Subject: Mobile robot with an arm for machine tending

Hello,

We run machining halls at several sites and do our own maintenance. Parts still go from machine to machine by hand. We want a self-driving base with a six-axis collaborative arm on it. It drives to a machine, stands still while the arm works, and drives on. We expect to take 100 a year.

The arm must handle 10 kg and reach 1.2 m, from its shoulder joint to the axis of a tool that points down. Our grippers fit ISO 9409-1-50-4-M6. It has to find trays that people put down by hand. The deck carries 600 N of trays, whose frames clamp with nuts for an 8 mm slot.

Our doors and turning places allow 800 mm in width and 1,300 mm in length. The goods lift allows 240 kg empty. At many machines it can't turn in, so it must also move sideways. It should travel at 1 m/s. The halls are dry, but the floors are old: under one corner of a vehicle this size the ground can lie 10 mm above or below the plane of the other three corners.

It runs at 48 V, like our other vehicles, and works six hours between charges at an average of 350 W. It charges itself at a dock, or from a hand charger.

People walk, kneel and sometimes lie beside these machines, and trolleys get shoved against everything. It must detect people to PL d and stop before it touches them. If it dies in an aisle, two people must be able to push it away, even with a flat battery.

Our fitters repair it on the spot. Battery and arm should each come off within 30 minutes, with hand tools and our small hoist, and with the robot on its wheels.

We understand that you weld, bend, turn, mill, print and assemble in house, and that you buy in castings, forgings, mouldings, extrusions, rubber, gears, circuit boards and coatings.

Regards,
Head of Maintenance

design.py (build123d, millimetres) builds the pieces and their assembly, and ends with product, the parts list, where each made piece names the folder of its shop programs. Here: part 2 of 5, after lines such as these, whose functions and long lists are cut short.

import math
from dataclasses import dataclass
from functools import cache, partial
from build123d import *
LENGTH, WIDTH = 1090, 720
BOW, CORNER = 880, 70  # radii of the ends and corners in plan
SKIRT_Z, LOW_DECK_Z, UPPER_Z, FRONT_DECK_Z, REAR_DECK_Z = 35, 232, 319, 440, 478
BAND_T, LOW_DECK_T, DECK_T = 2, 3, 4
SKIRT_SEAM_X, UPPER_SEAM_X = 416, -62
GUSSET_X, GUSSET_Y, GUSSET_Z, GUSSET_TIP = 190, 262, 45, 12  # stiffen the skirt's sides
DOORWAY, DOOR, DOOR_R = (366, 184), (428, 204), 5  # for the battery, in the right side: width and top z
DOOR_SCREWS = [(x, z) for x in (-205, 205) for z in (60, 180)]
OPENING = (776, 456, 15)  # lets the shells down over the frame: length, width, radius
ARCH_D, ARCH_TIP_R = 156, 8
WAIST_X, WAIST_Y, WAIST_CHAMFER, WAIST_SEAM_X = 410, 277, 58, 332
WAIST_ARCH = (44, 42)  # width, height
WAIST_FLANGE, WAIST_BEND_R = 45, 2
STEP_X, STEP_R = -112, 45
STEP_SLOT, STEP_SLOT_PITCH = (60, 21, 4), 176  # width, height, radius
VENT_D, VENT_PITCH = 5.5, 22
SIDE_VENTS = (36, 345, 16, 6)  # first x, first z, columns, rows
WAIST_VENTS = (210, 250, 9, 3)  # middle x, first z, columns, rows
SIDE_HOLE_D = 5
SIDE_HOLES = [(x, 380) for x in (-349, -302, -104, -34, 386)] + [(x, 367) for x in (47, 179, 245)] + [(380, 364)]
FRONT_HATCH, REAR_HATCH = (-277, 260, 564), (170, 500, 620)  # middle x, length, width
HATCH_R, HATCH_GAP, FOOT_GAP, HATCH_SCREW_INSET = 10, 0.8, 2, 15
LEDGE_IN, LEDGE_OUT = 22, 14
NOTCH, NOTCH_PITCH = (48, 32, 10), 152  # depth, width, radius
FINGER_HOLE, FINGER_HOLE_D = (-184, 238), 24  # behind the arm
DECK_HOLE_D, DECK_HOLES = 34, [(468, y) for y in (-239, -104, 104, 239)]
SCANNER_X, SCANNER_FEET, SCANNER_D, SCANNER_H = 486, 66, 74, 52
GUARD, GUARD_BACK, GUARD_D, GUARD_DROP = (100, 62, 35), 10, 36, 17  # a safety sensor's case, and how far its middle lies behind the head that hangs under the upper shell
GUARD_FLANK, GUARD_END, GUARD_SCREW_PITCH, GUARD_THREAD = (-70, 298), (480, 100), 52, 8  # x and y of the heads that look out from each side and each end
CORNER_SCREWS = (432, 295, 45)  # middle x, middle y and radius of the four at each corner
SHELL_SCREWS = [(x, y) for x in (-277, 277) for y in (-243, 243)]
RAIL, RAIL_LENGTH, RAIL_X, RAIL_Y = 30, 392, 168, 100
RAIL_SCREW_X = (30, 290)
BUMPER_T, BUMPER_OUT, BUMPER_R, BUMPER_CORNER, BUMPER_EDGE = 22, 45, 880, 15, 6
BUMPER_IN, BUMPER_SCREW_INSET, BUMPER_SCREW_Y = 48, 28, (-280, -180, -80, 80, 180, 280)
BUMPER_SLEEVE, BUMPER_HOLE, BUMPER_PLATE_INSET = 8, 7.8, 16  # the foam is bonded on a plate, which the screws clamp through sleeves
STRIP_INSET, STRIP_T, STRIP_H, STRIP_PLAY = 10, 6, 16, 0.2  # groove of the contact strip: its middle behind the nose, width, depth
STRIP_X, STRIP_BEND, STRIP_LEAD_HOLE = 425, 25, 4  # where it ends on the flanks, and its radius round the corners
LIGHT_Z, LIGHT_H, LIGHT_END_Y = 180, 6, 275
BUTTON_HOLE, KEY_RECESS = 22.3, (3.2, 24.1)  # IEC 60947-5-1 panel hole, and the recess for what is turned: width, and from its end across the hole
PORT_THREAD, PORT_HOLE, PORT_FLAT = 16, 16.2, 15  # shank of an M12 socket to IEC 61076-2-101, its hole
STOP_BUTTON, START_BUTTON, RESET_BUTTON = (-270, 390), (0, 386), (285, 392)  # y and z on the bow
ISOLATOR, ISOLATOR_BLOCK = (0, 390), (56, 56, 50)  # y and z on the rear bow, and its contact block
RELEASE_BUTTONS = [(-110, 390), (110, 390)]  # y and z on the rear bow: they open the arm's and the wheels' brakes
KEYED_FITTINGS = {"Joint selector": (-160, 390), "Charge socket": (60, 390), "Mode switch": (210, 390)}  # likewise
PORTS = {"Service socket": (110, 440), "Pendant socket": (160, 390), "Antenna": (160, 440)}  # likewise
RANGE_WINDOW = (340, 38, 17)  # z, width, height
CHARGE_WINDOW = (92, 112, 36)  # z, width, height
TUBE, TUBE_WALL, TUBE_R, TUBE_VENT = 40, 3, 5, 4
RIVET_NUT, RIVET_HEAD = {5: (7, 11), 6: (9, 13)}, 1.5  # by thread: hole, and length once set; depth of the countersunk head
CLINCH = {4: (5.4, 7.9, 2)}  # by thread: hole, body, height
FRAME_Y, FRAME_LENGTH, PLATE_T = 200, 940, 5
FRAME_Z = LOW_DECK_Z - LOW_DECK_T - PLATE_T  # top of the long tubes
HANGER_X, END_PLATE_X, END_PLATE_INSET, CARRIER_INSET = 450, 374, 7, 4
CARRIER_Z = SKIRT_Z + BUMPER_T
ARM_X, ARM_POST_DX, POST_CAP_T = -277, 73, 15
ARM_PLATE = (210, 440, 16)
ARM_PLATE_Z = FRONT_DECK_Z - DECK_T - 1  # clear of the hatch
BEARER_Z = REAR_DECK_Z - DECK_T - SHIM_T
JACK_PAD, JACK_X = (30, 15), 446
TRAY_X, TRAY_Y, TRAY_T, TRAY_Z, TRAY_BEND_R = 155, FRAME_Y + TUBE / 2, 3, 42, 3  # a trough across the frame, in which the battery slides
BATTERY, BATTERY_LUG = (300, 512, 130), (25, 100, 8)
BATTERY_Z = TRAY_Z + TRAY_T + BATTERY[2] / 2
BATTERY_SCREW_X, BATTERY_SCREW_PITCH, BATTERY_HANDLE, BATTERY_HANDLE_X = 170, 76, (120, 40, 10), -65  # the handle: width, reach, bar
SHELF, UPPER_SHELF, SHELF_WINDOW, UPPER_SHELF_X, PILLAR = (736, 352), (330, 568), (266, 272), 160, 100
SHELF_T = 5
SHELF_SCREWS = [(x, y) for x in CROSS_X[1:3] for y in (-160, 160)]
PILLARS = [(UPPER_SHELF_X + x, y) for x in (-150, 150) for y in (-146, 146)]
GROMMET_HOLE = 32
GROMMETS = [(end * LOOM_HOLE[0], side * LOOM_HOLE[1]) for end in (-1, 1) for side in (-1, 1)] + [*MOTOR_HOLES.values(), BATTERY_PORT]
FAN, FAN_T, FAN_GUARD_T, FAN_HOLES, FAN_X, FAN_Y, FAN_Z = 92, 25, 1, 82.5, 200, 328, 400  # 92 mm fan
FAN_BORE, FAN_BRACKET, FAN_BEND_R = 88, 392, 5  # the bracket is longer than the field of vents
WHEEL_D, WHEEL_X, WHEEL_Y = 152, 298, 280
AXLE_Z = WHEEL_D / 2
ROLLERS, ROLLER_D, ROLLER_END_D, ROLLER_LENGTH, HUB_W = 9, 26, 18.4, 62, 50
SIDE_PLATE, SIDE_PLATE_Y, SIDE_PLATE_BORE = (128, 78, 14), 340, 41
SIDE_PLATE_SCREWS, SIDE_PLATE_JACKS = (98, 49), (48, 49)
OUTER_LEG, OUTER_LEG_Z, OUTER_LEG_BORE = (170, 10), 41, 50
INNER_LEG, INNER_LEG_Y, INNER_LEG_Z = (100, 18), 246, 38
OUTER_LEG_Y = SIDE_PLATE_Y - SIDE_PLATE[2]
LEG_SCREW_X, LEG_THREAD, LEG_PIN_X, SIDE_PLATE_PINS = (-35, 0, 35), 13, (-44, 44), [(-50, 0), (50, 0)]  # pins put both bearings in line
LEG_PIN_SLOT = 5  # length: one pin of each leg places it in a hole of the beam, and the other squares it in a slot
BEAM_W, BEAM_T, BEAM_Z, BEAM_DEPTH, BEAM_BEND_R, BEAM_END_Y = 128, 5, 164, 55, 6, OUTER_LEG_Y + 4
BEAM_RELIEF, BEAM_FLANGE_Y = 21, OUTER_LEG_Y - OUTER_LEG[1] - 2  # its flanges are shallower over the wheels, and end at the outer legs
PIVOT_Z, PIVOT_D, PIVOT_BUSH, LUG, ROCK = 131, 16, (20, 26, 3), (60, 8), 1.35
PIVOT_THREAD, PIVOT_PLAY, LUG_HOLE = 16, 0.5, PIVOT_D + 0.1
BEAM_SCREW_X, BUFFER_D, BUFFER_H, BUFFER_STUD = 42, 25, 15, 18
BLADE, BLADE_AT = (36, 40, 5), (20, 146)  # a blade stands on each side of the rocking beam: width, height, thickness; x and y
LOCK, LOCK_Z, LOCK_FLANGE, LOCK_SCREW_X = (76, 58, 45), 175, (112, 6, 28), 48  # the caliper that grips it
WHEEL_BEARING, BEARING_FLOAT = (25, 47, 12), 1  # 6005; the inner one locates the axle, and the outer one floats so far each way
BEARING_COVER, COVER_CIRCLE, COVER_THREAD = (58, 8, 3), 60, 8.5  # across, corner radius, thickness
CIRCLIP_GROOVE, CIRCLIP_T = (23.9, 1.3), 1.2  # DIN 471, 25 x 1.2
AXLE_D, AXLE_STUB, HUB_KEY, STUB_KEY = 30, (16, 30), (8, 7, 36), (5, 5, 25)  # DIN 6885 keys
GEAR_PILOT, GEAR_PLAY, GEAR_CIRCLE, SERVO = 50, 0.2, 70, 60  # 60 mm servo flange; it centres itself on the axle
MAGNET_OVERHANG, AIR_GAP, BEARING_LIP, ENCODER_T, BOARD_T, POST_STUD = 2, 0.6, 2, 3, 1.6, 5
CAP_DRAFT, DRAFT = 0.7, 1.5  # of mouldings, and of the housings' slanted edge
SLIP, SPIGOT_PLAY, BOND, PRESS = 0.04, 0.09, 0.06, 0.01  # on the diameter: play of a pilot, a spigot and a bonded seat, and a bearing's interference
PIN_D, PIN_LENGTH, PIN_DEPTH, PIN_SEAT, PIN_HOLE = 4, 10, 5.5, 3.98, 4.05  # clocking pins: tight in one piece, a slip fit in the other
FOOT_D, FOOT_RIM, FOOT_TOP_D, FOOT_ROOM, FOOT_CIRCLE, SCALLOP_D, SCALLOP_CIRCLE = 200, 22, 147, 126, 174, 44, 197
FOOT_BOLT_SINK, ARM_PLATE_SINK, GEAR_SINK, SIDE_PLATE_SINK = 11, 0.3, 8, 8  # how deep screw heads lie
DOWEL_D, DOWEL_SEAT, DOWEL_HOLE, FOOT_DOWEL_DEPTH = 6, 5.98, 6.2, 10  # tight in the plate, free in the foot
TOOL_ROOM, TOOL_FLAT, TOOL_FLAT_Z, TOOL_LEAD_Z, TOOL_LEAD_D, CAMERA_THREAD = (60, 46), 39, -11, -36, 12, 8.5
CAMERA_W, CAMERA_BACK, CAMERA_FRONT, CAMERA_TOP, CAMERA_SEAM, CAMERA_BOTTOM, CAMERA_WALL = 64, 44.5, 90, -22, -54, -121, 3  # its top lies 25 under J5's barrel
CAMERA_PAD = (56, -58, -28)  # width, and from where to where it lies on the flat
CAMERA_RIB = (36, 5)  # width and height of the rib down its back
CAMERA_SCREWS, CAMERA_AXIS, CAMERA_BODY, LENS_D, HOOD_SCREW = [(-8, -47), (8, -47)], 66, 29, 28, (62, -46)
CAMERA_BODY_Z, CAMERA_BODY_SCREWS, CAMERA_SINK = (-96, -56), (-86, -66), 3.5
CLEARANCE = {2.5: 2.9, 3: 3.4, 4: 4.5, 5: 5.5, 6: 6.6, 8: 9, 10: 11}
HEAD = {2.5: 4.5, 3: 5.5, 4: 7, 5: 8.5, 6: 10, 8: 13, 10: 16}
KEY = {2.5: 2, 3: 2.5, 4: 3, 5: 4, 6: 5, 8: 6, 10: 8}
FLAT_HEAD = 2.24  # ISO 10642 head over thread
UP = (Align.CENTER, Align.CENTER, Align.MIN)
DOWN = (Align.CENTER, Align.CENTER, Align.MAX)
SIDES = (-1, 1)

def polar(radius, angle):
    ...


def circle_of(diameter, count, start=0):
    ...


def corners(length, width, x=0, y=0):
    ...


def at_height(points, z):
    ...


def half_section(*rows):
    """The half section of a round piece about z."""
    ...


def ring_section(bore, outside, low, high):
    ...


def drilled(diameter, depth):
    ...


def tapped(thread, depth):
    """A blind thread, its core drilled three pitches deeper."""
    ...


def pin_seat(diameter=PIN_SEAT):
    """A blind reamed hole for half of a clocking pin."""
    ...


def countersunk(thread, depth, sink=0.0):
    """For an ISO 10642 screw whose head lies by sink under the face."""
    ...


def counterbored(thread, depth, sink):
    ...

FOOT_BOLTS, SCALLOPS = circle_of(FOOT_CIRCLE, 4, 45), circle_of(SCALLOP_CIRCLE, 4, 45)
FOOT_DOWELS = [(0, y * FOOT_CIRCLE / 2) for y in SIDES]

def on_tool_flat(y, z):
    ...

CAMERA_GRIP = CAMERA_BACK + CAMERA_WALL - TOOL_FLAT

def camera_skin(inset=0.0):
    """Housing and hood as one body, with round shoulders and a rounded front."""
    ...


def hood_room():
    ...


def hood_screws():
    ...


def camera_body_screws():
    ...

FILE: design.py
def make_camera_housing():
    pad, inside = CAMERA_AXIS - CAMERA_BODY / 2 - CAMERA_BACK, CAMERA_W / 2 - CAMERA_WALL
    with BuildPart() as shell:
        add(camera_skin())
        add(camera_skin(CAMERA_WALL), mode=Mode.SUBTRACT)
        add(hood_room(), mode=Mode.SUBTRACT)
        with Locations((TOOL_FLAT, 0, CAMERA_PAD[1])):
            Box(CAMERA_BACK - TOOL_FLAT, CAMERA_PAD[0], CAMERA_PAD[2] - CAMERA_PAD[1], align=(Align.MIN, Align.CENTER, Align.MIN))
        with Locations((CAMERA_BACK, 0, CAMERA_BOTTOM)):
            Box(CAMERA_RIB[1], CAMERA_RIB[0], CAMERA_PAD[1] - CAMERA_BOTTOM, align=(Align.MAX, Align.CENTER, Align.MIN))
        with Locations((CAMERA_BACK, 0, sum(CAMERA_BODY_Z) / 2)):  # the camera's seat
            Box(pad, 20, CAMERA_BODY_Z[1] - CAMERA_BODY_Z[0], align=(Align.MIN, Align.CENTER, Align.CENTER))
        for side in SIDES:  # lugs for the hood
            with Locations((HOOD_SCREW[0], side * (inside - 3.6), CAMERA_SEAM)):
                Box(10, 7, HOOD_SCREW[1] + 4 - CAMERA_SEAM, align=UP)
            with Locations((HOOD_SCREW[0], side * (inside - 3.05), CAMERA_SEAM)):
                Box(10, 8.1, 10, align=DOWN)
        with Locations(*hood_screws()):
            drilled(2.2, 12)
        with Locations((CAMERA_AXIS, 0, CAMERA_BOTTOM + CAMERA_WALL)):
            drilled(LENS_D + 1, CAMERA_WALL)
        with Locations(*[at * Pos(0, 0, CAMERA_RIB[1]) for at in camera_body_screws()]):
            counterbored(3, CAMERA_RIB[1] + pad, CAMERA_RIB[1] + CAMERA_SINK)
        with Locations(*[on_tool_flat(y, z) * Pos(0, 0, CAMERA_GRIP) for y, z in CAMERA_SCREWS]):
            drilled(CLEARANCE[4], CAMERA_GRIP)
        with Locations(on_tool_flat(0, TOOL_LEAD_Z) * Pos(0, 0, CAMERA_GRIP)):
            drilled(TOOL_LEAD_D, CAMERA_GRIP)
    return shell.part


def make_camera_hood():
    with BuildPart() as hood:
        add(camera_skin())
        add(camera_skin(CAMERA_WALL), mode=Mode.SUBTRACT)
        add(hood_room(), mode=Mode.INTERSECT)
        with Locations(*hood_screws()):
            drilled(3.2, CAMERA_WALL + 2)
    return hood.part


# ================================================================ Shells
BOW_X = LENGTH / 2 - BOW  # centre of the rear bow
CORNER_Y = WIDTH / 2 - CORNER
CORNER_ANGLE = math.degrees(math.asin(CORNER_Y / (BOW - CORNER)))  # where bow and corner meet
CORNER_X = BOW_X + polar(BOW - CORNER, CORNER_ANGLE)[0]
FAR = 2000


def on_bow(y, z, end=1, inset=0.0):
    """A place on the rear (1) or front (-1) bow: its z points outward and its y up."""
    angle = math.degrees(math.asin(end * y / BOW))
    return Rot(0, 0, 90 - 90 * end) * Pos(BOW_X, 0, z) * Rot(0, 0, angle) * Pos(BOW - inset, 0, 0) * Rot(90, 90, 0)


def on_side(x, z, side, y=WIDTH / 2):
    return Pos(x, side * y, z) * Rot(-90 * side, 0, 0)


def plan(inset=0.0, z=0.0, x0=-FAR, x1=FAR):
    """The body's outline from above, between x0 and x1."""
    with BuildSketch(Plane.XY.offset(z)) as sketch:
        with BuildLine():
            for end in SIDES:
                x, y = polar(BOW - inset, CORNER_ANGLE)
                ThreePointArc((end * (BOW_X + x), -y), (end * (LENGTH / 2 - inset), 0), (end * (BOW_X + x), y))
                for side in SIDES:
                    TangentArc((end * CORNER_X, side * (WIDTH / 2 - inset)), (end * (BOW_X + x), side * y), tangent=(end, 0))
                Line((-CORNER_X, end * (WIDTH / 2 - inset)), (CORNER_X, end * (WIDTH / 2 - inset)))
        make_face()
        with Locations(((x0 + x1) / 2, 0)):
            Rectangle(x1 - x0, FAR, mode=Mode.INTERSECT)
    return sketch.sketch


def band(low, high, x0=-FAR, x1=FAR, inset=0.0, thickness=BAND_T):
    with BuildPart() as part:
        extrude(plan(inset, low, x0, x1), amount=high - low, dir=(0, 0, 1))
        extrude(plan(inset + thickness, low), amount=high - low, dir=(0, 0, 1), mode=Mode.SUBTRACT)
    return part.part


def light_zone(margin=0.0):
    """What a corner light takes of the plan: from the side seam round to the bow."""
    ray = math.degrees(math.asin((LIGHT_END_Y + margin) / BOW))
    x, y = polar(BOW + 50, ray)
    near = polar(BOW - 50, ray)
    with BuildSketch(Plane.XY.offset(LIGHT_Z)) as zone:
        Polygon((BOW_X + near[0], near[1]), (BOW_X + x, y), (BOW_X + x, WIDTH), (SKIRT_SEAM_X + margin, WIDTH), (SKIRT_SEAM_X + margin, near[1]), align=None)
    return zone.sketch


def skirt_end(window):
    with BuildPart() as end:
        add(band(CARRIER_Z, LOW_DECK_Z - LOW_DECK_T, x0=SKIRT_SEAM_X))
        for zone in (light_zone(), light_zone().mirror(Plane.XZ)):
            extrude(zone, amount=LIGHT_H / 2, both=True, mode=Mode.SUBTRACT)
        if window:
            with BuildSketch(Plane(on_bow(0, CHARGE_WINDOW[0]))):
                RectangleRounded(*CHARGE_WINDOW[1:], 5)
            extrude(amount=10, both=True, mode=Mode.SUBTRACT)
    return end.part


def make_skirt_front():
    return skirt_end(window=False)


def make_skirt_rear():
    """With a window for the charging contacts"""
    return skirt_end(window=True)


def skirt_side(doorway):
    """Lies flat; its y is the height above the floor."""
    with BuildPart() as side:
        with BuildSketch() as outline:
            with Locations((0, SKIRT_Z)):
                Rectangle(2 * SKIRT_SEAM_X, LOW_DECK_Z - LOW_DECK_T - SKIRT_Z, align=(Align.CENTER, Align.MIN))
            with Locations((-WHEEL_X, 0), (WHEEL_X, 0)):
                SlotCenterToCenter(2 * AXLE_Z, ARCH_D, rotation=90, mode=Mode.SUBTRACT)
            fillet(outline.vertices().group_by(Axis.Y)[0].sort_by(Axis.X)[1:-1], ARCH_TIP_R)
            if doorway:
                RectangleRounded(DOORWAY[0], 2 * DOORWAY[1], DOOR_R, mode=Mode.SUBTRACT)
                with Locations(*DOOR_SCREWS):
                    Circle(CLINCH[4][0] / 2, mode=Mode.SUBTRACT)
        extrude(amount=BAND_T)
    return side.part


def make_skirt_side():
    return skirt_side(doorway=False)


def make_skirt_door_side():
    """The battery slides out through it"""
    return skirt_side(doorway=True)


def make_battery_door():
    """Lies flat like the side, whose two halves it ties together"""
    with BuildPart() as door:
        with BuildSketch():
            with Locations((0, SKIRT_Z)):
                RectangleRounded(DOOR[0], DOOR[1] - SKIRT_Z, DOOR_R, align=(Align.CENTER, Align.MIN))
            with Locations(*DOOR_SCREWS):
                Circle(CLEARANCE[4] / 2, mode=Mode.SUBTRACT)
        extrude(amount=BAND_T)
    return door.part


def make_skirt_gusset():
    """Lies flat; its x is the distance from the middle and its y the height above the floor"""
    wall, top = WIDTH / 2 - BAND_T, LOW_DECK_Z - LOW_DECK_T
    with BuildPart() as gusset:
        with BuildSketch() as outline:
            Polygon((wall - GUSSET_TIP, GUSSET_Z), (wall, GUSSET_Z), (wall, top), (GUSSET_Y, top), (GUSSET_Y, top - GUSSET_TIP), align=None)
            chamfer(outline.vertices().group_by(Axis.Y)[-1].sort_by(Axis.X)[-1], 8)  # clears the weld
        extrude(amount=LOW_DECK_T)
    return gusset.part


def corner_screw_points(end):
    x, y, radius = CORNER_SCREWS
    return [(end * x + dx, side * y + dy) for side in SIDES for dx, dy in circle_of(2 * radius, 4)]


def scanner_points(end):
    return corners(SCANNER_FEET, SCANNER_FEET, end * SCANNER_X)


def make_skirt_deck():
    with BuildPart() as deck:
        extrude(plan(), amount=-LOW_DECK_T, dir=(0, 0, 1))
        with BuildSketch():
            RectangleRounded(*OPENING)
            with Locations(*scanner_points(-1), *scanner_points(1)):
                Circle(CLEARANCE[3] / 2)
            with Locations((-SCANNER_X, 0), (SCANNER_X, 0)):
                Circle(8)
        extrude(amount=-LOW_DECK_T, mode=Mode.SUBTRACT)
        with Locations(*corner_screw_points(-1), *corner_screw_points(1)):
            countersunk(4, LOW_DECK_T)
    return deck.part


def vent_points(x0, z0, columns, rows):
    """Staggered rows: a grid, and a second one in its gaps."""
    return [(x0 + (i + half) * VENT_PITCH, z0 + (j + half) * VENT_PITCH) for half in (0, 0.5) for i in range(columns - (half > 0)) for j in range(rows - (half > 0))]


def waist_vents():
    x, z, columns, rows = WAIST_VENTS
    return [(end * x + dx, dz) for end in SIDES for dx, dz in vent_points(-(columns - 1) * VENT_PITCH / 2, z, columns, rows)]


def bent_strip(points, thickness, radius, plane=Plane.XY):
    """The edge of a bent sheet; points follow its outer face, and it bends to the left."""
    ways = [(Vector(b) - Vector(a)).normalized() for a, b in zip(points, points[1:])]
    lefts = [Vector(-way.Y, way.X) for way in ways]
    inner = [Vector(p) + (a + b) * (thickness / (1 + a.dot(b))) for p, a, b in zip(points, lefts[:1] + lefts, lefts + lefts[-1:])]
    with BuildSketch(plane) as sketch:
        with BuildLine():
            FilletPolyline(*points, radius=radius + thickness)
            FilletPolyline(*inner, radius=radius)
            Line(points[0], inner[0])
            Line(points[-1], inner[-1])
        make_face()
    return sketch.sketch


WAIST_SIDE_EDGE = [(WAIST_Y, LOW_DECK_Z), (WAIST_Y, UPPER_Z), (WAIST_Y - WAIST_FLANGE, UPPER_Z)]
WAIST_END_EDGE = [(WAIST_SEAM_X, -WAIST_Y), (WAIST_X - WAIST_CHAMFER, -WAIST_Y), (WAIST_X, WAIST_CHAMFER - WAIST_Y),
                  (WAIST_X, WAIST_Y - WAIST_CHAMFER), (WAIST_X - WAIST_CHAMFER, WAIST_Y), (WAIST_SEAM_X, WAIST_Y)]


def make_waist_side():
    with BuildPart() as side:
        extrude(bent_strip(WAIST_SIDE_EDGE, BAND_T, WAIST_BEND_R, Plane.YZ), amount=WAIST_SEAM_X, both=True)
        with Locations(*[on_side(x, z, 1, WAIST_Y) for x, z in waist_vents()]):
            drilled(VENT_D, BAND_T)
        with Locations(*[(x, y, UPPER_Z) for x, y in SHELL_SCREWS if y > 0]):
            drilled(CLINCH[4][0], BAND_T)
    return side.part


def make_waist_end():
    width, height = WAIST_ARCH
    with BuildPart() as end:
        extrude(bent_strip(WAIST_END_EDGE, BAND_T, WAIST_BEND_R, Plane.XY.offset(LOW_DECK_Z)), amount=UPPER_Z - LOW_DECK_Z, dir=(0, 0, 1))
        for side in SIDES:
            with BuildSketch(Plane(Pos(WAIST_X - WAIST_CHAMFER / 2, side * (WAIST_Y - WAIST_CHAMFER / 2), LOW_DECK_Z) * Rot(0, 0, 45 * side) * Rot(90, 90, 0))):
                SlotOverall(2 * height, width, rotation=90)
            extrude(amount=2 * BAND_T, both=True, mode=Mode.SUBTRACT)
    return end.part


def side_holes(front):
    return [(x, z) for x, z in SIDE_HOLES if (x < UPPER_SEAM_X) == front]


def keyed_hole(play=0.0):
    """The recess lies at the top; less play, the neck and nib that stand in it."""
    width, across = KEY_RECESS
    with BuildSketch() as sketch:
        Circle((BUTTON_HOLE - play) / 2)
        Rectangle(width - play, across - (BUTTON_HOLE + play) / 2, align=(Align.CENTER, Align.MIN))
    return sketch.sketch


def port_hole(play=0.0):
    """The flat lies at the top; less play, the shank that stands in it."""
    with BuildSketch() as sketch:
        Circle((PORT_HOLE - play) / 2)
        with Locations((0, PORT_FLAT - (PORT_HOLE + play) / 2)):
            Rectangle(PORT_HOLE, PORT_HOLE, align=(Align.CENTER, Align.MIN), mode=Mode.SUBTRACT)
    return sketch.sketch


STOP_BUTTONS, MAIN_SWITCH = [on_bow(*STOP_BUTTON, -1), on_bow(-STOP_BUTTON[0], STOP_BUTTON[1], 1)], on_bow(*ISOLATOR)
PUSH_BUTTONS = [on_bow(*START_BUTTON, -1), on_bow(*RESET_BUTTON, -1), *[on_bow(y, z) for y, z in RELEASE_BUTTONS]]
FITTINGS = {name: on_bow(y, z) for name, (y, z) in (KEYED_FITTINGS | PORTS).items()}
REAR_KEYED_HOLES, REAR_PORT_HOLES = [STOP_BUTTONS[1], MAIN_SWITCH, *[FITTINGS[name] for name in KEYED_FITTINGS]], [FITTINGS[name] for name in PORTS]


def make_upper_front():
    with BuildPart() as shell:
        add(band(UPPER_Z, FRONT_DECK_Z - DECK_T, x1=UPPER_SEAM_X))
        with Locations(*[on_side(x, z, side) for x, z in side_holes(front=True) for side in SIDES]):
            drilled(SIDE_HOLE_D, BAND_T)
        with Locations(*[at * Pos(0, 0, 1) for at in PUSH_BUTTONS[:2]]):
            drilled(BUTTON_HOLE, 3 * BAND_T)
        extrude(STOP_BUTTONS[0] * keyed_hole(), amount=2 * BAND_T, both=True, mode=Mode.SUBTRACT)
        with Locations(on_bow(0, RANGE_WINDOW[0], -1)):
            Box(*RANGE_WINDOW[1:], 4 * BAND_T, mode=Mode.SUBTRACT)
    return shell.part


def make_upper_rear():
    with BuildPart() as shell:
        add(band(UPPER_Z, REAR_DECK_Z - DECK_T, x0=UPPER_SEAM_X))
        with Locations(*[on_side(x, z, side) for x, z in vent_points(*SIDE_VENTS) for side in SIDES]):
            drilled(VENT_D, BAND_T)
        with Locations(*[on_side(x, z, side) for x, z in side_holes(front=False) for side in SIDES]):
            drilled(SIDE_HOLE_D, BAND_T)
        with Locations(*[at * Pos(0, 0, 1) for at in PUSH_BUTTONS[2:]]):
            drilled(BUTTON_HOLE, 3 * BAND_T)
        for hole in (*[at * keyed_hole() for at in REAR_KEYED_HOLES], *[at * port_hole() for at in REAR_PORT_HOLES]):
            extrude(hole, amount=2 * BAND_T, both=True, mode=Mode.SUBTRACT)
    return shell.part


STEP_EDGE = [(UPPER_SEAM_X, WIDTH / 2), (STEP_X, WIDTH / 2), (STEP_X, -WIDTH / 2), (UPPER_SEAM_X, -WIDTH / 2)]


def make_deck_step():
    width, height, radius = STEP_SLOT
    with BuildPart() as step:
        extrude(bent_strip(STEP_EDGE, BAND_T, STEP_R - BAND_T, Plane.XY.offset(FRONT_DECK_Z)), amount=REAR_DECK_Z - DECK_T - FRONT_DECK_Z, dir=(0, 0, 1))
        with BuildSketch(Plane.YZ.offset(STEP_X)):
            with Locations((0, FRONT_DECK_Z)):
                with GridLocations(STEP_SLOT_PITCH, 0, 3, 1):
                    RectangleRounded(width, 2 * height, radius)
        extrude(amount=BAND_T, mode=Mode.SUBTRACT)
    return step.part


def hatch_outline(hatch, grow=0.0):
    x, length, width = hatch
    with BuildSketch() as sketch:
        with Locations((x, 0)):
            RectangleRounded(length + 2 * grow, width + 2 * grow, max(HATCH_R + grow, 5))
    return sketch.sketch


def hatch_screws(hatch):
    x, length, width = hatch
    return corners(length - 2 * HATCH_SCREW_INSET, width - 2 * HATCH_SCREW_INSET, x)


def make_front_deck():
    with BuildPart() as deck:
        with BuildSketch():
            add(plan(x1=UPPER_SEAM_X))
            add(hatch_outline(FRONT_HATCH, HATCH_GAP), mode=Mode.SUBTRACT)
            with Locations(*scanner_points(-1)):
                Circle(SIDE_HOLE_D / 2, mode=Mode.SUBTRACT)
            with Locations((UPPER_SEAM_X, 0)):  # lets the arm's lead down
                RectangleRounded(90, 40, 8, mode=Mode.SUBTRACT)
        extrude(amount=DECK_T, dir=(0, 0, -1))
    return deck.part


def make_rear_deck():
    with BuildPart() as deck:
        with BuildSketch() as outline:
            add(plan(x0=STEP_X))
            fillet(outline.vertices().group_by(Axis.X)[0], STEP_R)
            add(hatch_outline(REAR_HATCH, HATCH_GAP), mode=Mode.SUBTRACT)
            with Locations(*scanner_points(1)):
                Circle(SIDE_HOLE_D / 2, mode=Mode.SUBTRACT)
            with Locations(*DECK_HOLES):
                Circle(DECK_HOLE_D / 2, mode=Mode.SUBTRACT)
        extrude(amount=DECK_T, dir=(0, 0, -1))
    return deck.part


def ledge(hatch):
    """Welded under a deck; the hatch lies on it"""
    with BuildPart() as part:
        with BuildSketch():
            add(hatch_outline(hatch, LEDGE_OUT))
            add(hatch_outline(hatch, -LEDGE_IN), mode=Mode.SUBTRACT)
            with Locations(*hatch_screws(hatch)):
                Circle(4 / 2, mode=Mode.SUBTRACT)
        extrude(amount=DECK_T, dir=(0, 0, -1))
    return part.part


def make_front_ledge():
    return ledge(FRONT_HATCH)


def make_rear_ledge():
    return ledge(REAR_HATCH)


HALF_HATCH_SCREWS = [(x, y) for x, y in hatch_screws(FRONT_HATCH) if y > 0]


def half_hatch(finger_hole):
    """One of two halves, which come off while the arm stays"""
    with BuildPart() as hatch:
        with BuildSketch():
            add(hatch_outline(FRONT_HATCH))
            with Locations((ARM_X, HATCH_GAP / 2)):
                Rectangle(FAR, FAR, align=(Align.CENTER, Align.MIN), mode=Mode.INTERSECT)
            with Locations((ARM_X, 0)):
                Circle(FOOT_D / 2 + FOOT_GAP, mode=Mode.SUBTRACT)
            if finger_hole:
                with Locations(FINGER_HOLE):
                    Circle(FINGER_HOLE_D / 2, mode=Mode.SUBTRACT)
        extrude(amount=DECK_T, dir=(0, 0, -1))
        with Locations(*HALF_HATCH_SCREWS):
            countersunk(4, DECK_T)
    return hatch.part


def make_front_hatch():
    return half_hatch(finger_hole=False)


def make_front_lift_hatch():
    """It is lifted first, and lays the other half's edge bare."""
    return half_hatch(finger_hole=True)


RAIL_SCREWS = [(x, side * RAIL_Y) for side in SIDES for x in RAIL_SCREW_X]


def make_rear_hatch():
    """Lies on the frame's two bearers, which are shimmed up to it and take the load of the rails."""
    depth, width, radius = NOTCH
    with BuildPart() as hatch:
        with BuildSketch():
            add(hatch_outline(REAR_HATCH))
            with Locations((REAR_HATCH[0] + REAR_HATCH[1] / 2, 0)):
                with GridLocations(0, NOTCH_PITCH, 1, 3):
                    RectangleRounded(2 * depth, width, radius, mode=Mode.SUBTRACT)
            with Locations(*RAIL_SCREWS):
                Circle(CLEARANCE[6] / 2, mode=Mode.SUBTRACT)
        extrude(amount=DECK_T, dir=(0, 0, -1))
        with Locations(*hatch_screws(REAR_HATCH)):
            countersunk(4, DECK_T)
    return hatch.part


GUARDS = [Pos(0, 0, UPPER_Z + DECK_T) * at for at in (*[Pos(GUARD_FLANK[0], side * GUARD_FLANK[1]) * Rot(0, 0, 90 - 90 * side) for side in SIDES],
                                                      *[Pos(Vector(GUARD_END) * end) * Rot(0, 0, -90 * end) for end in SIDES])]  # left, right, front, rear; each looks along its y
GUARD_EARS = [(side * GUARD_SCREW_PITCH / 2, 0) for side in SIDES]
GUARD_HEADS, GUARD_SCREWS = ([tuple((at * Pos(x, y)).position)[:2] for at in GUARDS for x, y in points] for points in ([(0, 0)], GUARD_EARS))


def make_shell_floor():
    """Closes the upper shell from below, and lies on the waist"""
    with BuildPart() as floor:
        with BuildSketch():
            add(plan(BAND_T + 0.1))
            RectangleRounded(*OPENING, mode=Mode.SUBTRACT)
            for diameter, points in ((CLEARANCE[4], SHELL_SCREWS), (CLEARANCE[3], GUARD_SCREWS), (GUARD_D + 1, GUARD_HEADS)):
                with Locations(*points):
                    Circle(diameter / 2, mode=Mode.SUBTRACT)
        extrude(amount=DECK_T, dir=(0, 0, 1))
    return floor.part


FAN_BRACKET_EDGE = [(-FAN_BRACKET / 2, WIDTH / 2 - BAND_T), (-FAN_BRACKET / 2, FAN_Y), (FAN_BRACKET / 2, FAN_Y), (FAN_BRACKET / 2, WIDTH / 2 - BAND_T)]
FAN_BRACKET_Z, FAN_SCREWS = (UPPER_Z + DECK_T, REAR_DECK_Z - DECK_T), corners(FAN_HOLES, FAN_HOLES)
FAN_SEAT = on_side(0, FAN_Z, 1, FAN_Y) * Rot(180, 0, 0)  # its z points into the bay


def make_fan_bracket():
    """With wall, floor and deck it shuts a box behind all vents of its side, so that the fan's air can only go out"""
    low, high = FAN_BRACKET_Z
    with BuildPart() as bracket:
        extrude(bent_strip(FAN_BRACKET_EDGE, DECK_T, FAN_BEND_R, Plane.XY.offset(low)), amount=high - low, dir=(0, 0, 1))
        with Locations(FAN_SEAT):
            drilled(FAN_BORE, DECK_T)
            with Locations(*FAN_SCREWS):
                drilled(4, DECK_T)
    return bracket.part


def rail_section():
    """30 x 30 profile with 8 mm slots, about the x axis."""
    half = RAIL / 2
    with BuildSketch(Plane.YZ) as sketch:
        RectangleRounded(RAIL, RAIL, 1.5)
        with PolarLocations(0, 4):
            Polygon((half, -4.1), (half, 4.1), (half - 2.2, 4.1), (half - 2.2, 8.2), (half - 5, 8.2), (half - 9, 4.2), (half - 9, -4.2), (half - 5, -8.2),
                    (half - 2.2, -8.2), (half - 2.2, -4.1), align=None, mode=Mode.SUBTRACT)
        Circle(6.8 / 2, mode=Mode.SUBTRACT)
    return sketch.sketch


def make_rail():
    with BuildPart() as rail:
        extrude(rail_section(), amount=RAIL_LENGTH / 2, both=True)
    return rail.part


def bumper_screws():
    return [tuple(on_bow(y, 0, 1, BUMPER_SCREW_INSET).position)[:2] for y in BUMPER_SCREW_Y]


STRIP_LEAD = (STRIP_X + 5, WIDTH / 2 - STRIP_INSET)


def strip_line():
    """Close behind the nose, round both corners and back along the flanks, outside all screws."""
    centre, radius, flank = LENGTH / 2 + BUMPER_OUT - BUMPER_R, BUMPER_R - STRIP_INSET, STRIP_LEAD[1]
    angle = math.degrees(math.asin((flank - STRIP_BEND) / (radius - STRIP_BEND)))
    (x, y), corner = polar(radius, angle), centre + polar(radius - STRIP_BEND, angle)[0]
    with BuildLine() as line:
        ThreePointArc((centre + x, -y), (centre + radius, 0), (centre + x, y))
        for side in SIDES:
            TangentArc((corner, side * flank), (centre + x, side * y), tangent=(1, 0))
            Line((STRIP_X, side * flank), (corner, side * flank))
    return line.wire()


def strip_outline(width):
    line = strip_line()
    with BuildSketch() as sketch:
        SlotArc(line, width)
    return sketch.sketch


def bumper_outline():
    nose = LENGTH / 2 + BUMPER_OUT
    with BuildSketch() as sketch:
        with Locations((SKIRT_SEAM_X, 0)):
            Rectangle(LENGTH, WIDTH, align=(Align.MIN, Align.CENTER))
        with Locations((nose - BUMPER_R, 0)):
            Circle(BUMPER_R, mode=Mode.INTERSECT)
        fillet([v for v in sketch.vertices() if v.X > SKIRT_SEAM_X + 1 and abs(v.Y) > 1], BUMPER_CORNER)
        add(plan(BUMPER_IN), mode=Mode.SUBTRACT)
    return sketch.sketch


def make_bumper():
    """Skinned polyurethane foam, 0.08 MPa at 40 %. The contact strip lies in a groove from below, and the foam behind it gives 30 mm while the base stops."""
    with BuildPart() as bumper:
        extrude(bumper_outline(), amount=BUMPER_T, dir=(0, 0, 1))
        top = bumper.faces().sort_by(Axis.Z)[-1]
        fillet([e for e in top.edges() if min(v.X for v in e.vertices()) > CORNER_X + 50 and e.center().X > LENGTH / 2 - 50 and e.geom_type == GeomType.CIRCLE
                and abs(e.radius - BOW + BUMPER_IN) > 1 and abs(e.radius - CORNER + BUMPER_IN) > 1] + list(top.edges().filter_by(Axis.X).group_by(SortBy.LENGTH)[-1]), BUMPER_EDGE)
        extrude(strip_outline(STRIP_T), amount=STRIP_H, dir=(0, 0, 1), mode=Mode.SUBTRACT)
        with Locations((*STRIP_LEAD, BUMPER_T)):
            drilled(STRIP_LEAD_HOLE, BUMPER_T)
        with Locations(*at_height(bumper_screws(), BUMPER_T)):
            drilled(BUMPER_HOLE, BUMPER_T)
    return bumper.part


def make_bumper_plate():
    """Bonded under the foam's back, where it takes the push"""
    with BuildPart() as plate:
        with BuildSketch():
            add(plan(BUMPER_PLATE_INSET, x0=STRIP_X))
            add(plan(BUMPER_IN), mode=Mode.SUBTRACT)
            with Locations(*bumper_screws()):
                Circle(CLEARANCE[5] / 2, mode=Mode.SUBTRACT)
        extrude(amount=BAND_T, dir=(0, 0, -1))
    return plate.part


def light_layer(height, inset, thickness, margin, lean=0.0):
    outline, middle = (plan(inset, LIGHT_Z) - plan(inset + thickness, LIGHT_Z)) & light_zone(margin), Plane.XY.offset(LIGHT_Z)
    with BuildPart() as layer:
        extrude(outline, amount=height / 2, dir=(0, 0, 1))
        if lean:
            draft(layer.faces().filter_by(Plane.XY, reverse=True), middle, lean)
        mirror(about=middle)
    return layer.part

def make_light_lens():
    """Its rib fills the slot, and its flange is bonded behind the skirt."""
    with BuildPart() as lens:
        add(light_layer(LIGHT_H - 0.4, 0, BAND_T + 1, 1.8))
        add(light_layer(2 * LIGHT_H, BAND_T + 0.1, 1.6, -3, CAP_DRAFT))
    return lens.part


# ================================================================ Frame
def frame_tube(length, nuts=(), vent=False):
    """A square tube along x; nuts: (x, turn about x, thread) of its rivet nuts. A tube that is welded shut has a vent."""
    with BuildPart() as tube:
        with BuildSketch(Plane.YZ):
            RectangleRounded(TUBE, TUBE, TUBE_R)
            RectangleRounded(TUBE - 2 * TUBE_WALL, TUBE - 2 * TUBE_WALL, TUBE_R - TUBE_WALL, mode=Mode.SUBTRACT)
        extrude(amount=length / 2, both=True)
        for place, thread in nut_seats(nuts):
            hole = RIVET_NUT[thread][0]
            with Locations(place):
                drilled(hole, TUBE_WALL + 1)
                Cone(hole / 2, hole / 2 + RIVET_HEAD, RIVET_HEAD, align=DOWN, mode=Mode.SUBTRACT)
        if vent:
            with Locations((0, 0, TUBE / 2)):
                drilled(TUBE_VENT, TUBE_WALL + 1)
    return tube.part


def nut_seats(nuts):
    return [(Rot(turn, 0, 0) * Pos(x, 0, TUBE / 2), thread) for x, turn, thread in nuts]


FRAME_NUTS = [(end * WHEEL_X + way * BEAM_SCREW_X, 180, 6) for end in SIDES for way in SIDES]
LOCK_NUTS = {side: [(side * WHEEL_X + way * LOCK_SCREW_X, 90, 6) for way in SIDES] for side in SIDES}
LONG_TUBE = FRAME_LENGTH, FRAME_NUTS + LOCK_NUTS[-1] + LOCK_NUTS[1]
CROSS_TUBE = 2 * FRAME_Y - TUBE, [(y, 0, 5) for x, y in SHELF_SCREWS[:2]]
ARM_POST = ARM_PLATE_Z - ARM_PLATE[2] - POST_CAP_T - FRAME_Z, [], True
CARGO_POST = BEARER_Z - TUBE - FRAME_Z, [], True
BEARER = 2 * FRAME_Y + TUBE, []
HANGER = FRAME_Z - TUBE - CARRIER_Z - PLATE_T, [], True


def make_long_tube():
    return frame_tube(*LONG_TUBE)


def make_cross_tube():
    return frame_tube(*CROSS_TUBE)


def make_arm_post():
    return frame_tube(*ARM_POST)


def make_cargo_post():
    return frame_tube(*CARGO_POST)


def make_cargo_bearer():
    return frame_tube(*BEARER)


def make_bumper_hanger():
    return frame_tube(*HANGER)


def make_jack_pad():
    """Under each bumper hanger: the robot is lifted here."""
    with BuildPart() as pad:
        with BuildSketch():
            RectangleRounded(JACK_PAD[0], JACK_PAD[0], TUBE_R)
        extrude(amount=-JACK_PAD[1])
    return pad.part


def make_post_cap():
    """All four are faced and tapped in one set-up after welding."""
    with BuildPart() as plate:
        with BuildSketch():
            RectangleRounded(TUBE + 4, TUBE + 4, TUBE_R)
            Circle(10 / 2, mode=Mode.SUBTRACT)
        extrude(amount=POST_CAP_T)
    return plate.part


def make_end_plate():
    """Carries scanner and skirt; both are tapped in one set-up after welding."""
    with BuildPart() as plate:
        with BuildSketch():
            add(plan(END_PLATE_INSET, x0=END_PLATE_X))
            for points, diameter in ((corner_screw_points(1), 4), (scanner_points(1), 3), ([(SCANNER_X, 0)], 16)):
                with Locations(*points):
                    Circle(diameter / 2, mode=Mode.SUBTRACT)
        extrude(amount=PLATE_T, dir=(0, 0, 1))
    return plate.part


CHARGE_BLOCK, CHARGE_X = (24, 130, 55), 512
CHARGE_SCREWS = [(CHARGE_X + CHARGE_BLOCK[0] / 2, side * 57) for side in SIDES]


def make_bumper_carrier():
    with BuildPart() as plate:
        with BuildSketch():
            add(plan(CARRIER_INSET, x0=HANGER_X - TUBE / 2 - 6))
            with Locations((STRIP_LEAD[0], WIDTH / 2)):  # lets the contact strip's lead up
                Rectangle(120, 2 * STRIP_INSET + 10, mode=Mode.SUBTRACT)
            with Locations(*bumper_screws(), *CHARGE_SCREWS):
                Circle(5 / 2, mode=Mode.SUBTRACT)
        extrude(amount=PLATE_T, dir=(0, 0, 1))
    return plate.part


def make_pivot_lug():
    """Hangs under a cross tube; it lies flat, its hole at the origin."""
    width, thickness = LUG
    with BuildPart() as lug:
        with BuildSketch() as outline:
            with Locations((0, FRAME_Z - TUBE - PIVOT_Z)):
                Rectangle(width, FRAME_Z - TUBE - PIVOT_Z + 22, align=(Align.CENTER, Align.MAX))
            fillet(outline.vertices().group_by(Axis.Y)[0], 20)
            Circle(LUG_HOLE / 2, mode=Mode.SUBTRACT)
        extrude(amount=thickness)
    return lug.part


ARM_POSTS = corners(2 * ARM_POST_DX, 2 * FRAME_Y)


def make_arm_plate():
    length, width, thickness = ARM_PLATE
    with BuildPart() as plate:
        with BuildSketch():
            RectangleRounded(length, width, 8)
        extrude(amount=-thickness)
        with Locations(*ARM_POSTS):
            countersunk(10, thickness, ARM_PLATE_SINK)
        with Locations(*FOOT_BOLTS):
            drilled(10, thickness)
        with Locations(*FOOT_DOWELS):
            drilled(DOWEL_SEAT, thickness)
    return plate.part


TRAY_EDGE = [(-TRAY_X, FRAME_Z - TUBE), (-TRAY_X, TRAY_Z), (TRAY_X, TRAY_Z), (TRAY_X, FRAME_Z - TUBE)]
TRAY_MOUTH = on_side(0, BATTERY_Z, 1, TRAY_Y)
BATTERY_SCREWS = corners(2 * BATTERY_SCREW_X, BATTERY_SCREW_PITCH)


def make_battery_tray():
    """Welded under the long tubes."""
    with BuildPart() as tray:
        extrude(bent_strip(TRAY_EDGE, TRAY_T, TRAY_BEND_R, Plane.XZ), amount=TRAY_Y, both=True)
    return tray.part


def make_battery_lug():
    """Welded on each side of the tray's mouth, and then tapped; it lies flat."""
    width, height, thickness = BATTERY_LUG
    with BuildPart() as lug:
        with BuildSketch() as outline:
            with Locations((TRAY_X, 0)):
                Rectangle(width, height, align=(Align.MIN, Align.CENTER))
            fillet(outline.vertices().group_by(Axis.X)[-1], 5)
            with Locations(*BATTERY_SCREWS[2:]):
                Circle(6 / 2, mode=Mode.SUBTRACT)
        extrude(amount=-thickness)
    return lug.part


# Units on the shelves: length, width and height of the case, then its middle; each has two ears along x.
EAR, EAR_T = 12, 3
# All lie under the rear hatch: fuses, contactors and computers beside the arm controller, the rest under the window that it covers.
WHEEL_DRIVE, WHEEL_DRIVES = (104, 130, 36), [(95, -68), (225, -68)]
CONVERTER, CONVERTER_AT = (100, 60, 40), (92, 98)
RESERVE, RESERVE_AT = (100, 60, 40), (88, 33)
RESISTOR, RESISTOR_AT = (110, 40, 20), (224, 108)
COMPUTER, COMPUTER_AT = (100, 130, 60), (59, 218)
SAFETY, SAFETY_AT = (100, 130, 60), (185, 218)
NETWORK, NETWORK_AT = (48, 110, 36), (286, 218)
CONTACTOR, CONTACTORS = (56, 44, 60), [(226, -180), (226, -228)]
PRECHARGE, PRECHARGE_AT = (56, 30, 16), (216, -268)
RELAY, RELAY_AT = (36, 30, 30), (290, -268)
LOCK_DRIVER, LOCK_DRIVER_AT = (30, 80, 45), (296, -205)
CONTROLLER, CONTROLLER_AT = (270, 280, 105), (UPPER_SHELF_X, 0)
POWER_BOARD, POWER_BOARD_AT, POWER_POST = (110, 150), Pos(75, -222) * Rot(0, 0, -90), 10
POWER_SCREWS = corners(POWER_BOARD[0] - 10, POWER_BOARD[1] - 10)
SHELF_UNITS = [*[("Wheel drive", WHEEL_DRIVE, at) for at in WHEEL_DRIVES], ("Converter", CONVERTER, CONVERTER_AT), ("Braking resistor", RESISTOR, RESISTOR_AT),
               ("Reserve battery", RESERVE, RESERVE_AT)]
UPPER_UNITS = [*[("Contactor", CONTACTOR, at) for at in CONTACTORS], ("Precharge resistor", PRECHARGE, PRECHARGE_AT), ("Precharge relay", RELAY, RELAY_AT),
               ("Computer", COMPUTER, COMPUTER_AT), ("Safety controller", SAFETY, SAFETY_AT), ("Ethernet switch", NETWORK, NETWORK_AT), ("Lock driver", LOCK_DRIVER, LOCK_DRIVER_AT)]


def ear_points(size, at=(0, 0)):
    return corners(size[0] + EAR, size[1] - 30, *at) if size[1] > 200 else [(at[0] + side * (size[0] + EAR) / 2, at[1]) for side in SIDES]


def unit_screws(units):
    return [spot for _, size, at in units for spot in ear_points(size, at)]


def shelf_threads():
    return {4: unit_screws(SHELF_UNITS), 5: PILLARS}


def upper_shelf_threads():
    return {3: [tuple((POWER_BOARD_AT * Pos(x, y)).position)[:2] for x, y in POWER_SCREWS], 4: unit_screws(UPPER_UNITS) + ear_points(CONTROLLER, CONTROLLER_AT)}


def make_shelf():
    with BuildPart() as shelf:
        with BuildSketch():
            RectangleRounded(*SHELF, 8)
            for diameter, points in (*shelf_threads().items(), (CLEARANCE[5], SHELF_SCREWS), (GROMMET_HOLE, GROMMETS)):
                with Locations(*points):
                    Circle(diameter / 2, mode=Mode.SUBTRACT)
        extrude(amount=-SHELF_T)
    return shelf.part


def make_upper_shelf():
    with BuildPart() as shelf:
        with BuildSketch():
            with Locations((UPPER_SHELF_X, 0)):
                RectangleRounded(*UPPER_SHELF, 8)
                RectangleRounded(*SHELF_WINDOW, 8, mode=Mode.SUBTRACT)
            for diameter, points in (*upper_shelf_threads().items(), (CLEARANCE[5], PILLARS)):
                with Locations(*points):
                    Circle(diameter / 2, mode=Mode.SUBTRACT)
        extrude(amount=SHELF_T)
    return shelf.part


def make_power_board():
    """Fuses and branches the 48 V and 24 V rails."""
    with BuildPart() as board:
        with BuildSketch():
            Rectangle(*POWER_BOARD)
            with Locations(*POWER_SCREWS):
                Circle(3.2 / 2, mode=Mode.SUBTRACT)
        extrude(amount=BOARD_T)
    return board.part


CONTACT, CONTACT_Y, CONTACT_PITCH, CONTACT_SLEEVE, LUG_T, LUG_REACH = (44, 28, 5), 26, 26, 8, 1, 18
CONTACT_Z = CHARGE_WINDOW[0] - CARRIER_Z - PLATE_T


def on_charge_block(y):
    return Pos(CHARGE_BLOCK[0], y, CONTACT_Z) * Rot(90, 90, 0)


def make_charge_block():
    """Insulates the two charging contacts; each screw clamps contact, brass sleeve and cable lug metal to metal."""
    depth, width, height = CHARGE_BLOCK
    with BuildPart() as block:
        Box(depth, width, height, align=(Align.MIN, Align.CENTER, Align.MIN))
        with Locations(*[(x - CHARGE_X, y, height) for x, y in CHARGE_SCREWS]):
            drilled(CLEARANCE[5], height)
        with Locations(*[on_charge_block(side * CONTACT_Y + dy * CONTACT_PITCH / 2) for side in SIDES for dy in SIDES]):
            drilled(CONTACT_SLEEVE + 0.1, depth)
    return block.part


def make_charge_contact():
    with BuildPart() as contact:
        with BuildSketch():
            RectangleRounded(*CONTACT[:2], 4)
        extrude(amount=CONTACT[2])
        with Locations(*[(side * CONTACT_PITCH / 2, 0, CONTACT[2]) for side in SIDES]):
            countersunk(5, CONTACT[2])
    return contact.part


# ================================================================ Wheel units; their z is the axle, outward from the middle of the robot, and their y is up
BEAM_UNDER = BEAM_Z - BEAM_T
BEAM_EDGE = [(BEAM_W / 2, BEAM_Z - BEAM_DEPTH), (BEAM_W / 2, BEAM_Z), (-BEAM_W / 2, BEAM_Z), (-BEAM_W / 2, BEAM_Z - BEAM_DEPTH)]
LEG_ROWS = [side * y for side in SIDES for y in (INNER_LEG_Y - INNER_LEG[1] / 2, OUTER_LEG_Y - OUTER_LEG[1] / 2)]
LEG_SCREWS = [(x, y) for y in LEG_ROWS for x in LEG_SCREW_X]
LEG_PIN_HOLES, LEG_PIN_SLOTS = ([(x, y) for y in LEG_ROWS] for x in LEG_PIN_X)
BEAM_SCREWS = corners(2 * BEAM_SCREW_X, 2 * FRAME_Y)


def axle_beam(rocking):
    """A channel across the robot and over the wheels; its tongues lie on the outer legs"""
    tongue = BEAM_W - 2 * (BEAM_T + BEAM_BEND_R)
    with BuildPart() as beam:
        extrude(bent_strip(BEAM_EDGE, BEAM_T, BEAM_BEND_R, Plane.XZ), amount=BEAM_FLANGE_Y, both=True)
        with Locations(*[(0, side * (INNER_LEG_Y + BEAM_FLANGE_Y) / 2, BEAM_Z - BEAM_DEPTH) for side in SIDES]):
            Box(BEAM_W, BEAM_FLANGE_Y - INNER_LEG_Y, BEAM_RELIEF, align=UP, mode=Mode.SUBTRACT)
        with Locations((0, 0, BEAM_Z)):
            Box(tongue, 2 * BEAM_END_Y, BEAM_T, align=DOWN)
        with Locations(*at_height(LEG_SCREWS, BEAM_Z)):
            drilled(CLEARANCE[6], BEAM_T)
        with Locations(*at_height(LEG_PIN_HOLES, BEAM_Z)):
            drilled(PIN_HOLE, BEAM_T)
        with BuildSketch(Plane.XY.offset(BEAM_Z)):
            with Locations(*LEG_PIN_SLOTS):
                SlotOverall(LEG_PIN_SLOT, PIN_HOLE)
        extrude(amount=-BEAM_T, mode=Mode.SUBTRACT)
        if rocking:
            with Locations(Pos(0, 0, PIVOT_Z) * Rot(0, 90, 0)):
                Hole(PIVOT_BUSH[0] / 2)
        else:
            with Locations(*at_height(BEAM_SCREWS, BEAM_Z)):
                drilled(CLEARANCE[6], BEAM_T)
    return beam.part


def make_front_beam():
    return axle_beam(rocking=False)


def make_rocking_beam():
    """It rocks on a pin, so that all four wheels bear."""
    return axle_beam(rocking=True)


def make_lock_blade():
    """Welded upright on the rocking beam, and left bare; it lies flat"""
    width, height, thickness = BLADE
    with BuildPart() as blade:
        with BuildSketch() as outline:
            Rectangle(width, height, align=(Align.CENTER, Align.MIN))
            fillet(outline.vertices().group_by(Axis.Y)[-1], 5)
        extrude(amount=thickness / 2, both=True)
    return blade.part


def make_beam_spacer():
    with BuildPart() as spacer:
        with BuildSketch():
            RectangleRounded(2 * BEAM_SCREW_X + 16, 30, 4)
            with Locations(*[(x, 0) for x, y in BEAM_SCREWS[::2]]):
                Circle(CLEARANCE[6] / 2, mode=Mode.SUBTRACT)
        extrude(amount=FRAME_Z - TUBE - BEAM_Z)
    return spacer.part


PIVOT_GRIP = BEAM_W + 2 * (PIVOT_BUSH[2] + PIVOT_PLAY + LUG[1])


def pivot_pin_section():
    d = PIVOT_D - 0.05
    return half_section((0, -5), (24, -5, 0.5), (24, 0), (d, 0), (d, PIVOT_GRIP, 1), (0, PIVOT_GRIP))


def make_pivot_pin():
    """A screw and washer in its end keep it in the lugs; it is drawn out to the rear"""
    with BuildPart() as pin:
        revolve(pivot_pin_section(), axis=Axis.Z)
        with Locations((0, 0, PIVOT_GRIP)):
            tapped(8, PIVOT_THREAD)
    return pin.part


def leg_top_holes(z, row=LEG_SCREW_X):
    return [Pos(x, BEAM_UNDER - AXLE_Z, z) * Rot(-90, 0, 0) for x in row]


GEAR_SCREWS, COVER_SCREWS = circle_of(GEAR_CIRCLE, 4, 45), circle_of(COVER_CIRCLE, 4)


def make_inner_leg():
    """Carries the inner bearing on its face at z = 0, and the gear motor behind"""
    (width, thickness), (_, seat, deep) = INNER_LEG, WHEEL_BEARING
    with BuildPart() as leg:
        with Locations((0, BEAM_UNDER - AXLE_Z)):
            Box(width, BEAM_UNDER - INNER_LEG_Z, thickness, align=(Align.CENTER, Align.MAX, Align.MAX))
        revolve(half_section((0, 0), (seat + 1, 0), (seat, -0.5), (seat, -deep), (SIDE_PLATE_BORE, -deep), (SIDE_PLATE_BORE, 2 - thickness), (GEAR_PILOT + GEAR_PLAY, 2 - thickness),
                             (GEAR_PILOT + GEAR_PLAY, -thickness), (0, -thickness)), axis=Axis.Z, mode=Mode.SUBTRACT)
        with Locations(*GEAR_SCREWS):
            counterbored(5, thickness, GEAR_SINK)
        with Locations(*COVER_SCREWS):
            tapped(4, COVER_THREAD)
        with Locations(*leg_top_holes(-thickness / 2)):
            tapped(6, LEG_THREAD)
        with Locations(*leg_top_holes(-thickness / 2, LEG_PIN_X)):
            pin_seat()
    return leg.part


def make_bearing_cover():
    """Keeps the inner bearing's outer ring on its shoulder, and leaves the gear motor's screws bare"""
    across, radius, thickness = BEARING_COVER
    with BuildPart() as cover:
        with BuildSketch():
            RectangleRounded(across, across, radius, rotation=45)
            Circle(SIDE_PLATE_BORE / 2, mode=Mode.SUBTRACT)
            with Locations(*COVER_SCREWS):
                Circle(CLEARANCE[4] / 2, mode=Mode.SUBTRACT)
        extrude(amount=thickness)
    return cover.part


def make_outer_leg():
    width, thickness = OUTER_LEG
    with BuildPart() as leg:
        with Locations((0, BEAM_UNDER - AXLE_Z)):
            Box(width, BEAM_UNDER - OUTER_LEG_Z, thickness, align=(Align.CENTER, Align.MAX, Align.MAX))
        drilled(OUTER_LEG_BORE, thickness)
        with Locations(*corners(*SIDE_PLATE_SCREWS)):
            drilled(6, thickness)
        with Locations(*SIDE_PLATE_PINS):
            pin_seat()
        with Locations(*leg_top_holes(-thickness / 2)):
            tapped(6, LEG_THREAD)
        with Locations(*leg_top_holes(-thickness / 2, LEG_PIN_X)):
            pin_seat()
    return leg.part


def make_side_plate():
    """The outer bearing slides in its back."""
    (length, height, thickness), (_, seat, deep) = SIDE_PLATE, WHEEL_BEARING
    with BuildPart() as plate:
        with BuildSketch():
            RectangleRounded(length, height, 3)
        extrude(amount=-thickness)
        revolve(half_section((0, 0), (SIDE_PLATE_BORE, 0), (SIDE_PLATE_BORE, deep - thickness), (seat, deep - thickness), (seat, 0.5 - thickness), (seat + 1, -thickness), (0, -thickness)),
                axis=Axis.Z, mode=Mode.SUBTRACT)
        with Locations(*corners(*SIDE_PLATE_SCREWS)):
            counterbored(6, thickness, SIDE_PLATE_SINK)
        with Locations(*corners(*SIDE_PLATE_JACKS)):  # threads to jack the plate off
            drilled(5, thickness)
        with Locations(*[Pos(x, y, -thickness) * Rot(180, 0, 0) for x, y in SIDE_PLATE_PINS]):
            pin_seat(PIN_HOLE)
    return plate.part


HUB_IN, HUB_OUT = WHEEL_Y - HUB_W / 2, WHEEL_Y + HUB_W / 2
INNER_BEARING_Y, OUTER_BEARING_Y = INNER_LEG_Y - WHEEL_BEARING[2], OUTER_LEG_Y - BEARING_FLOAT
STUB_END = INNER_LEG_Y - INNER_LEG[1] - AXLE_STUB[1]
AXLE_KEYS = [(HUB_KEY, AXLE_D, WHEEL_Y), (STUB_KEY, AXLE_STUB[0], STUB_END + AXLE_STUB[1] / 2)]


def axle_section():
    seat, inner, stub = WHEEL_BEARING[0] + PRESS, STUB_END + AXLE_STUB[1] + 2.5, AXLE_STUB[0] - SLIP
    return half_section((0, STUB_END), (stub, STUB_END, 0.8), (stub, inner), (seat, inner, 0.5), (seat, INNER_LEG_Y), (AXLE_D + 2, INNER_LEG_Y), (AXLE_D + 2, INNER_LEG_Y + 2),
                        (AXLE_D + 6, INNER_LEG_Y + 2), (AXLE_D + 6, HUB_IN), (AXLE_D - SLIP, HUB_IN), (AXLE_D - SLIP, OUTER_BEARING_Y, 0.9), (seat, OUTER_BEARING_Y),
                        (seat, SIDE_PLATE_Y - 1, 0.8), (0, SIDE_PLATE_Y - 1))


def key_place(key, shaft, z):
    """The floor of a keyway, its length along the axle."""
    return Pos(0, shaft / 2 - round(0.58 * key[1]), z) * Rot(-90, 0, 90)


def make_axle():
    """Keyed to the gear motor's hollow output, and to the wheel, which a nut clamps against the collar"""
    with BuildPart() as axle:
        revolve(axle_section(), axis=Axis.Z)
        revolve(ring_section(CIRCLIP_GROOVE[0], AXLE_D, INNER_BEARING_Y - CIRCLIP_GROOVE[1], INNER_BEARING_Y), axis=Axis.Z, mode=Mode.SUBTRACT)
        for key, shaft, z in AXLE_KEYS:
            with BuildSketch(Plane(key_place(key, shaft, z))):
                SlotOverall(key[2], key[0])
            extrude(amount=key[1], mode=Mode.SUBTRACT)
    return axle.part


# ================================================================ Bought parts
def hex_socket(across, depth):
    with BuildPart() as socket:
        with BuildSketch():
            RegularPolygon(across / 2, 6, major_radius=False)
        extrude(amount=-depth)
    return socket.part


@cache
def make_screw(standard, thread, length):
    """ISO 4762 cap, ISO 7380 button, ISO 10642 countersunk or ISO 4026 set screw."""
    tip, rim = [(0, -length), (thread, -length, 0.1 * thread)], FLAT_HEAD * thread
    head, top, across = {
        "ISO4762": ([(thread, 0), (HEAD[thread], 0), (HEAD[thread], thread, 0.1 * thread)], thread, KEY[thread]),
        "ISO7380": ([(thread, 0), (1.8 * thread, 0), (1.8 * thread, 0.12 * thread), (1.5 * thread, 0.36 * thread), (0.85 * thread, 0.55 * thread)], 0.55 * thread, 0.62 * thread),
        "ISO10642": ([(thread, (thread - rim) / 2), (rim, 0)], 0, 0.62 * thread),
        "ISO4026": ([(thread, 0)], 0, thread / 2)}[standard]
    with BuildPart() as screw:
        revolve(half_section(*tip, *head, (0, top)), axis=Axis.Z)
        add(Pos(0, 0, top) * hex_socket(across, 0.42 * thread), mode=Mode.SUBTRACT)
    return screw.part


def make_hood_screw():
    with BuildPart() as screw:
        revolve(half_section((0, -9.5), (2.9, -9.5, 0.8), (2.9, 0), (5.6, 0), (5.6, 2.2, 1), (0, 2.2)), axis=Axis.Z)
        with Locations((0, 0, 2.2)):
            Box(3, 0.7, 2.4, mode=Mode.SUBTRACT)
            Box(0.7, 3, 2.4, mode=Mode.SUBTRACT)
    return screw.part


def make_ring(bore, outside, low, high):
    """A washer, or a ring of a bearing."""
    with BuildPart() as ring:
        revolve(ring_section(bore, outside, low, high), axis=Axis.Z)
    return ring.part


def make_bearing_ring(size, inner):
    bore, outside, width = size
    race = bore + 0.32 * (outside - bore)
    return make_ring(bore, race, 0, width) if inner else make_ring(race + 0.2, outside, 0, width)


def make_floating_bearing_ring(size, inner):
    bore, outside, width = size
    with BuildPart() as ring:
        add(make_bearing_ring(size, inner))
        with Locations((0, 0, width / 2)):
            Torus((bore + outside) / 4, (outside - bore) / 8 + (SLIP if inner else 0), mode=Mode.SUBTRACT if inner else Mode.ADD)
    return ring.part


def make_nut(thread, across, height):
    with BuildPart() as nut:
        with BuildSketch():
            RegularPolygon(across / 2, 6, major_radius=False)
            Circle(thread / 2, mode=Mode.SUBTRACT)
        extrude(amount=height)
    return nut.part


def make_clinch_nut(thread):
    hole, body, height = CLINCH[thread]
    with BuildPart() as nut:
        revolve(half_section((thread, -0.9), (hole, -0.9), (hole, 0), (body, 0), (body, height), (thread, height)), axis=Axis.Z)
    return nut.part


def rivet_neck(thread):
    """How far under the head the thread begins."""
    return RIVET_NUT[thread][1] - thread - 0.5


def make_rivet_nut(thread):
    (body, length), neck = RIVET_NUT[thread], rivet_neck(thread)
    with BuildPart() as nut:
        revolve(half_section((thread, -length), (body, -length, 0.4), (body, -RIVET_HEAD), (body + 2 * RIVET_HEAD, 0), (1.15 * thread, 0), (1.15 * thread, -neck), (thread, -neck)), axis=Axis.Z)
    return nut.part


def make_dowel(diameter, length):
    with BuildPart() as pin:
        revolve(half_section((0, 0), (diameter + 0.01, 0, diameter / 10), (diameter + 0.01, length, diameter / 10), (0, length)), axis=Axis.Z)
    return pin.part


def standoff_socket(length):
    return min(length - 1.5, 9)


def make_standoff(thread, length, stud=POST_STUD):
    with BuildPart() as post:
        with BuildSketch():
            RegularPolygon(HEAD[thread] / 2 - 0.25, 6, major_radius=False)
        extrude(amount=length)
        Cylinder(thread / 2, stud, align=DOWN)
        with Locations((0, 0, length)):
            drilled(thread, standoff_socket(length))
    return post.part


def make_slot_nut():
    """Its neck stands in the rail's slot; z = 0 bears behind the lips."""
    with BuildPart() as nut:
        with BuildSketch(Plane.YZ):
            Polygon((-3.9, -1.6), (3.9, -1.6), (3.9, 0), (7.8, 0), (7.8, 2.5), (5.5, 4.8), (-5.5, 4.8), (-7.8, 2.5), (-7.8, 0), (-3.9, 0), align=None)
        extrude(amount=9, both=True)
        Hole(6 / 2)
    return nut.part


def make_key(key):
    with BuildPart() as part:
        with BuildSketch():
            SlotOverall(key[2] - 0.1, key[0])
        extrude(amount=key[1])
    return part.part


def make_grommet():
    with BuildPart() as grommet:
        revolve(half_section((25, 2), (38, 2, 1), (38, 0), (GROMMET_HOLE, 0), (GROMMET_HOLE, -SHELF_T), (35, -SHELF_T), (35, -SHELF_T - 2, 1), (25, -SHELF_T - 2)), axis=Axis.Z)
    return grommet.part
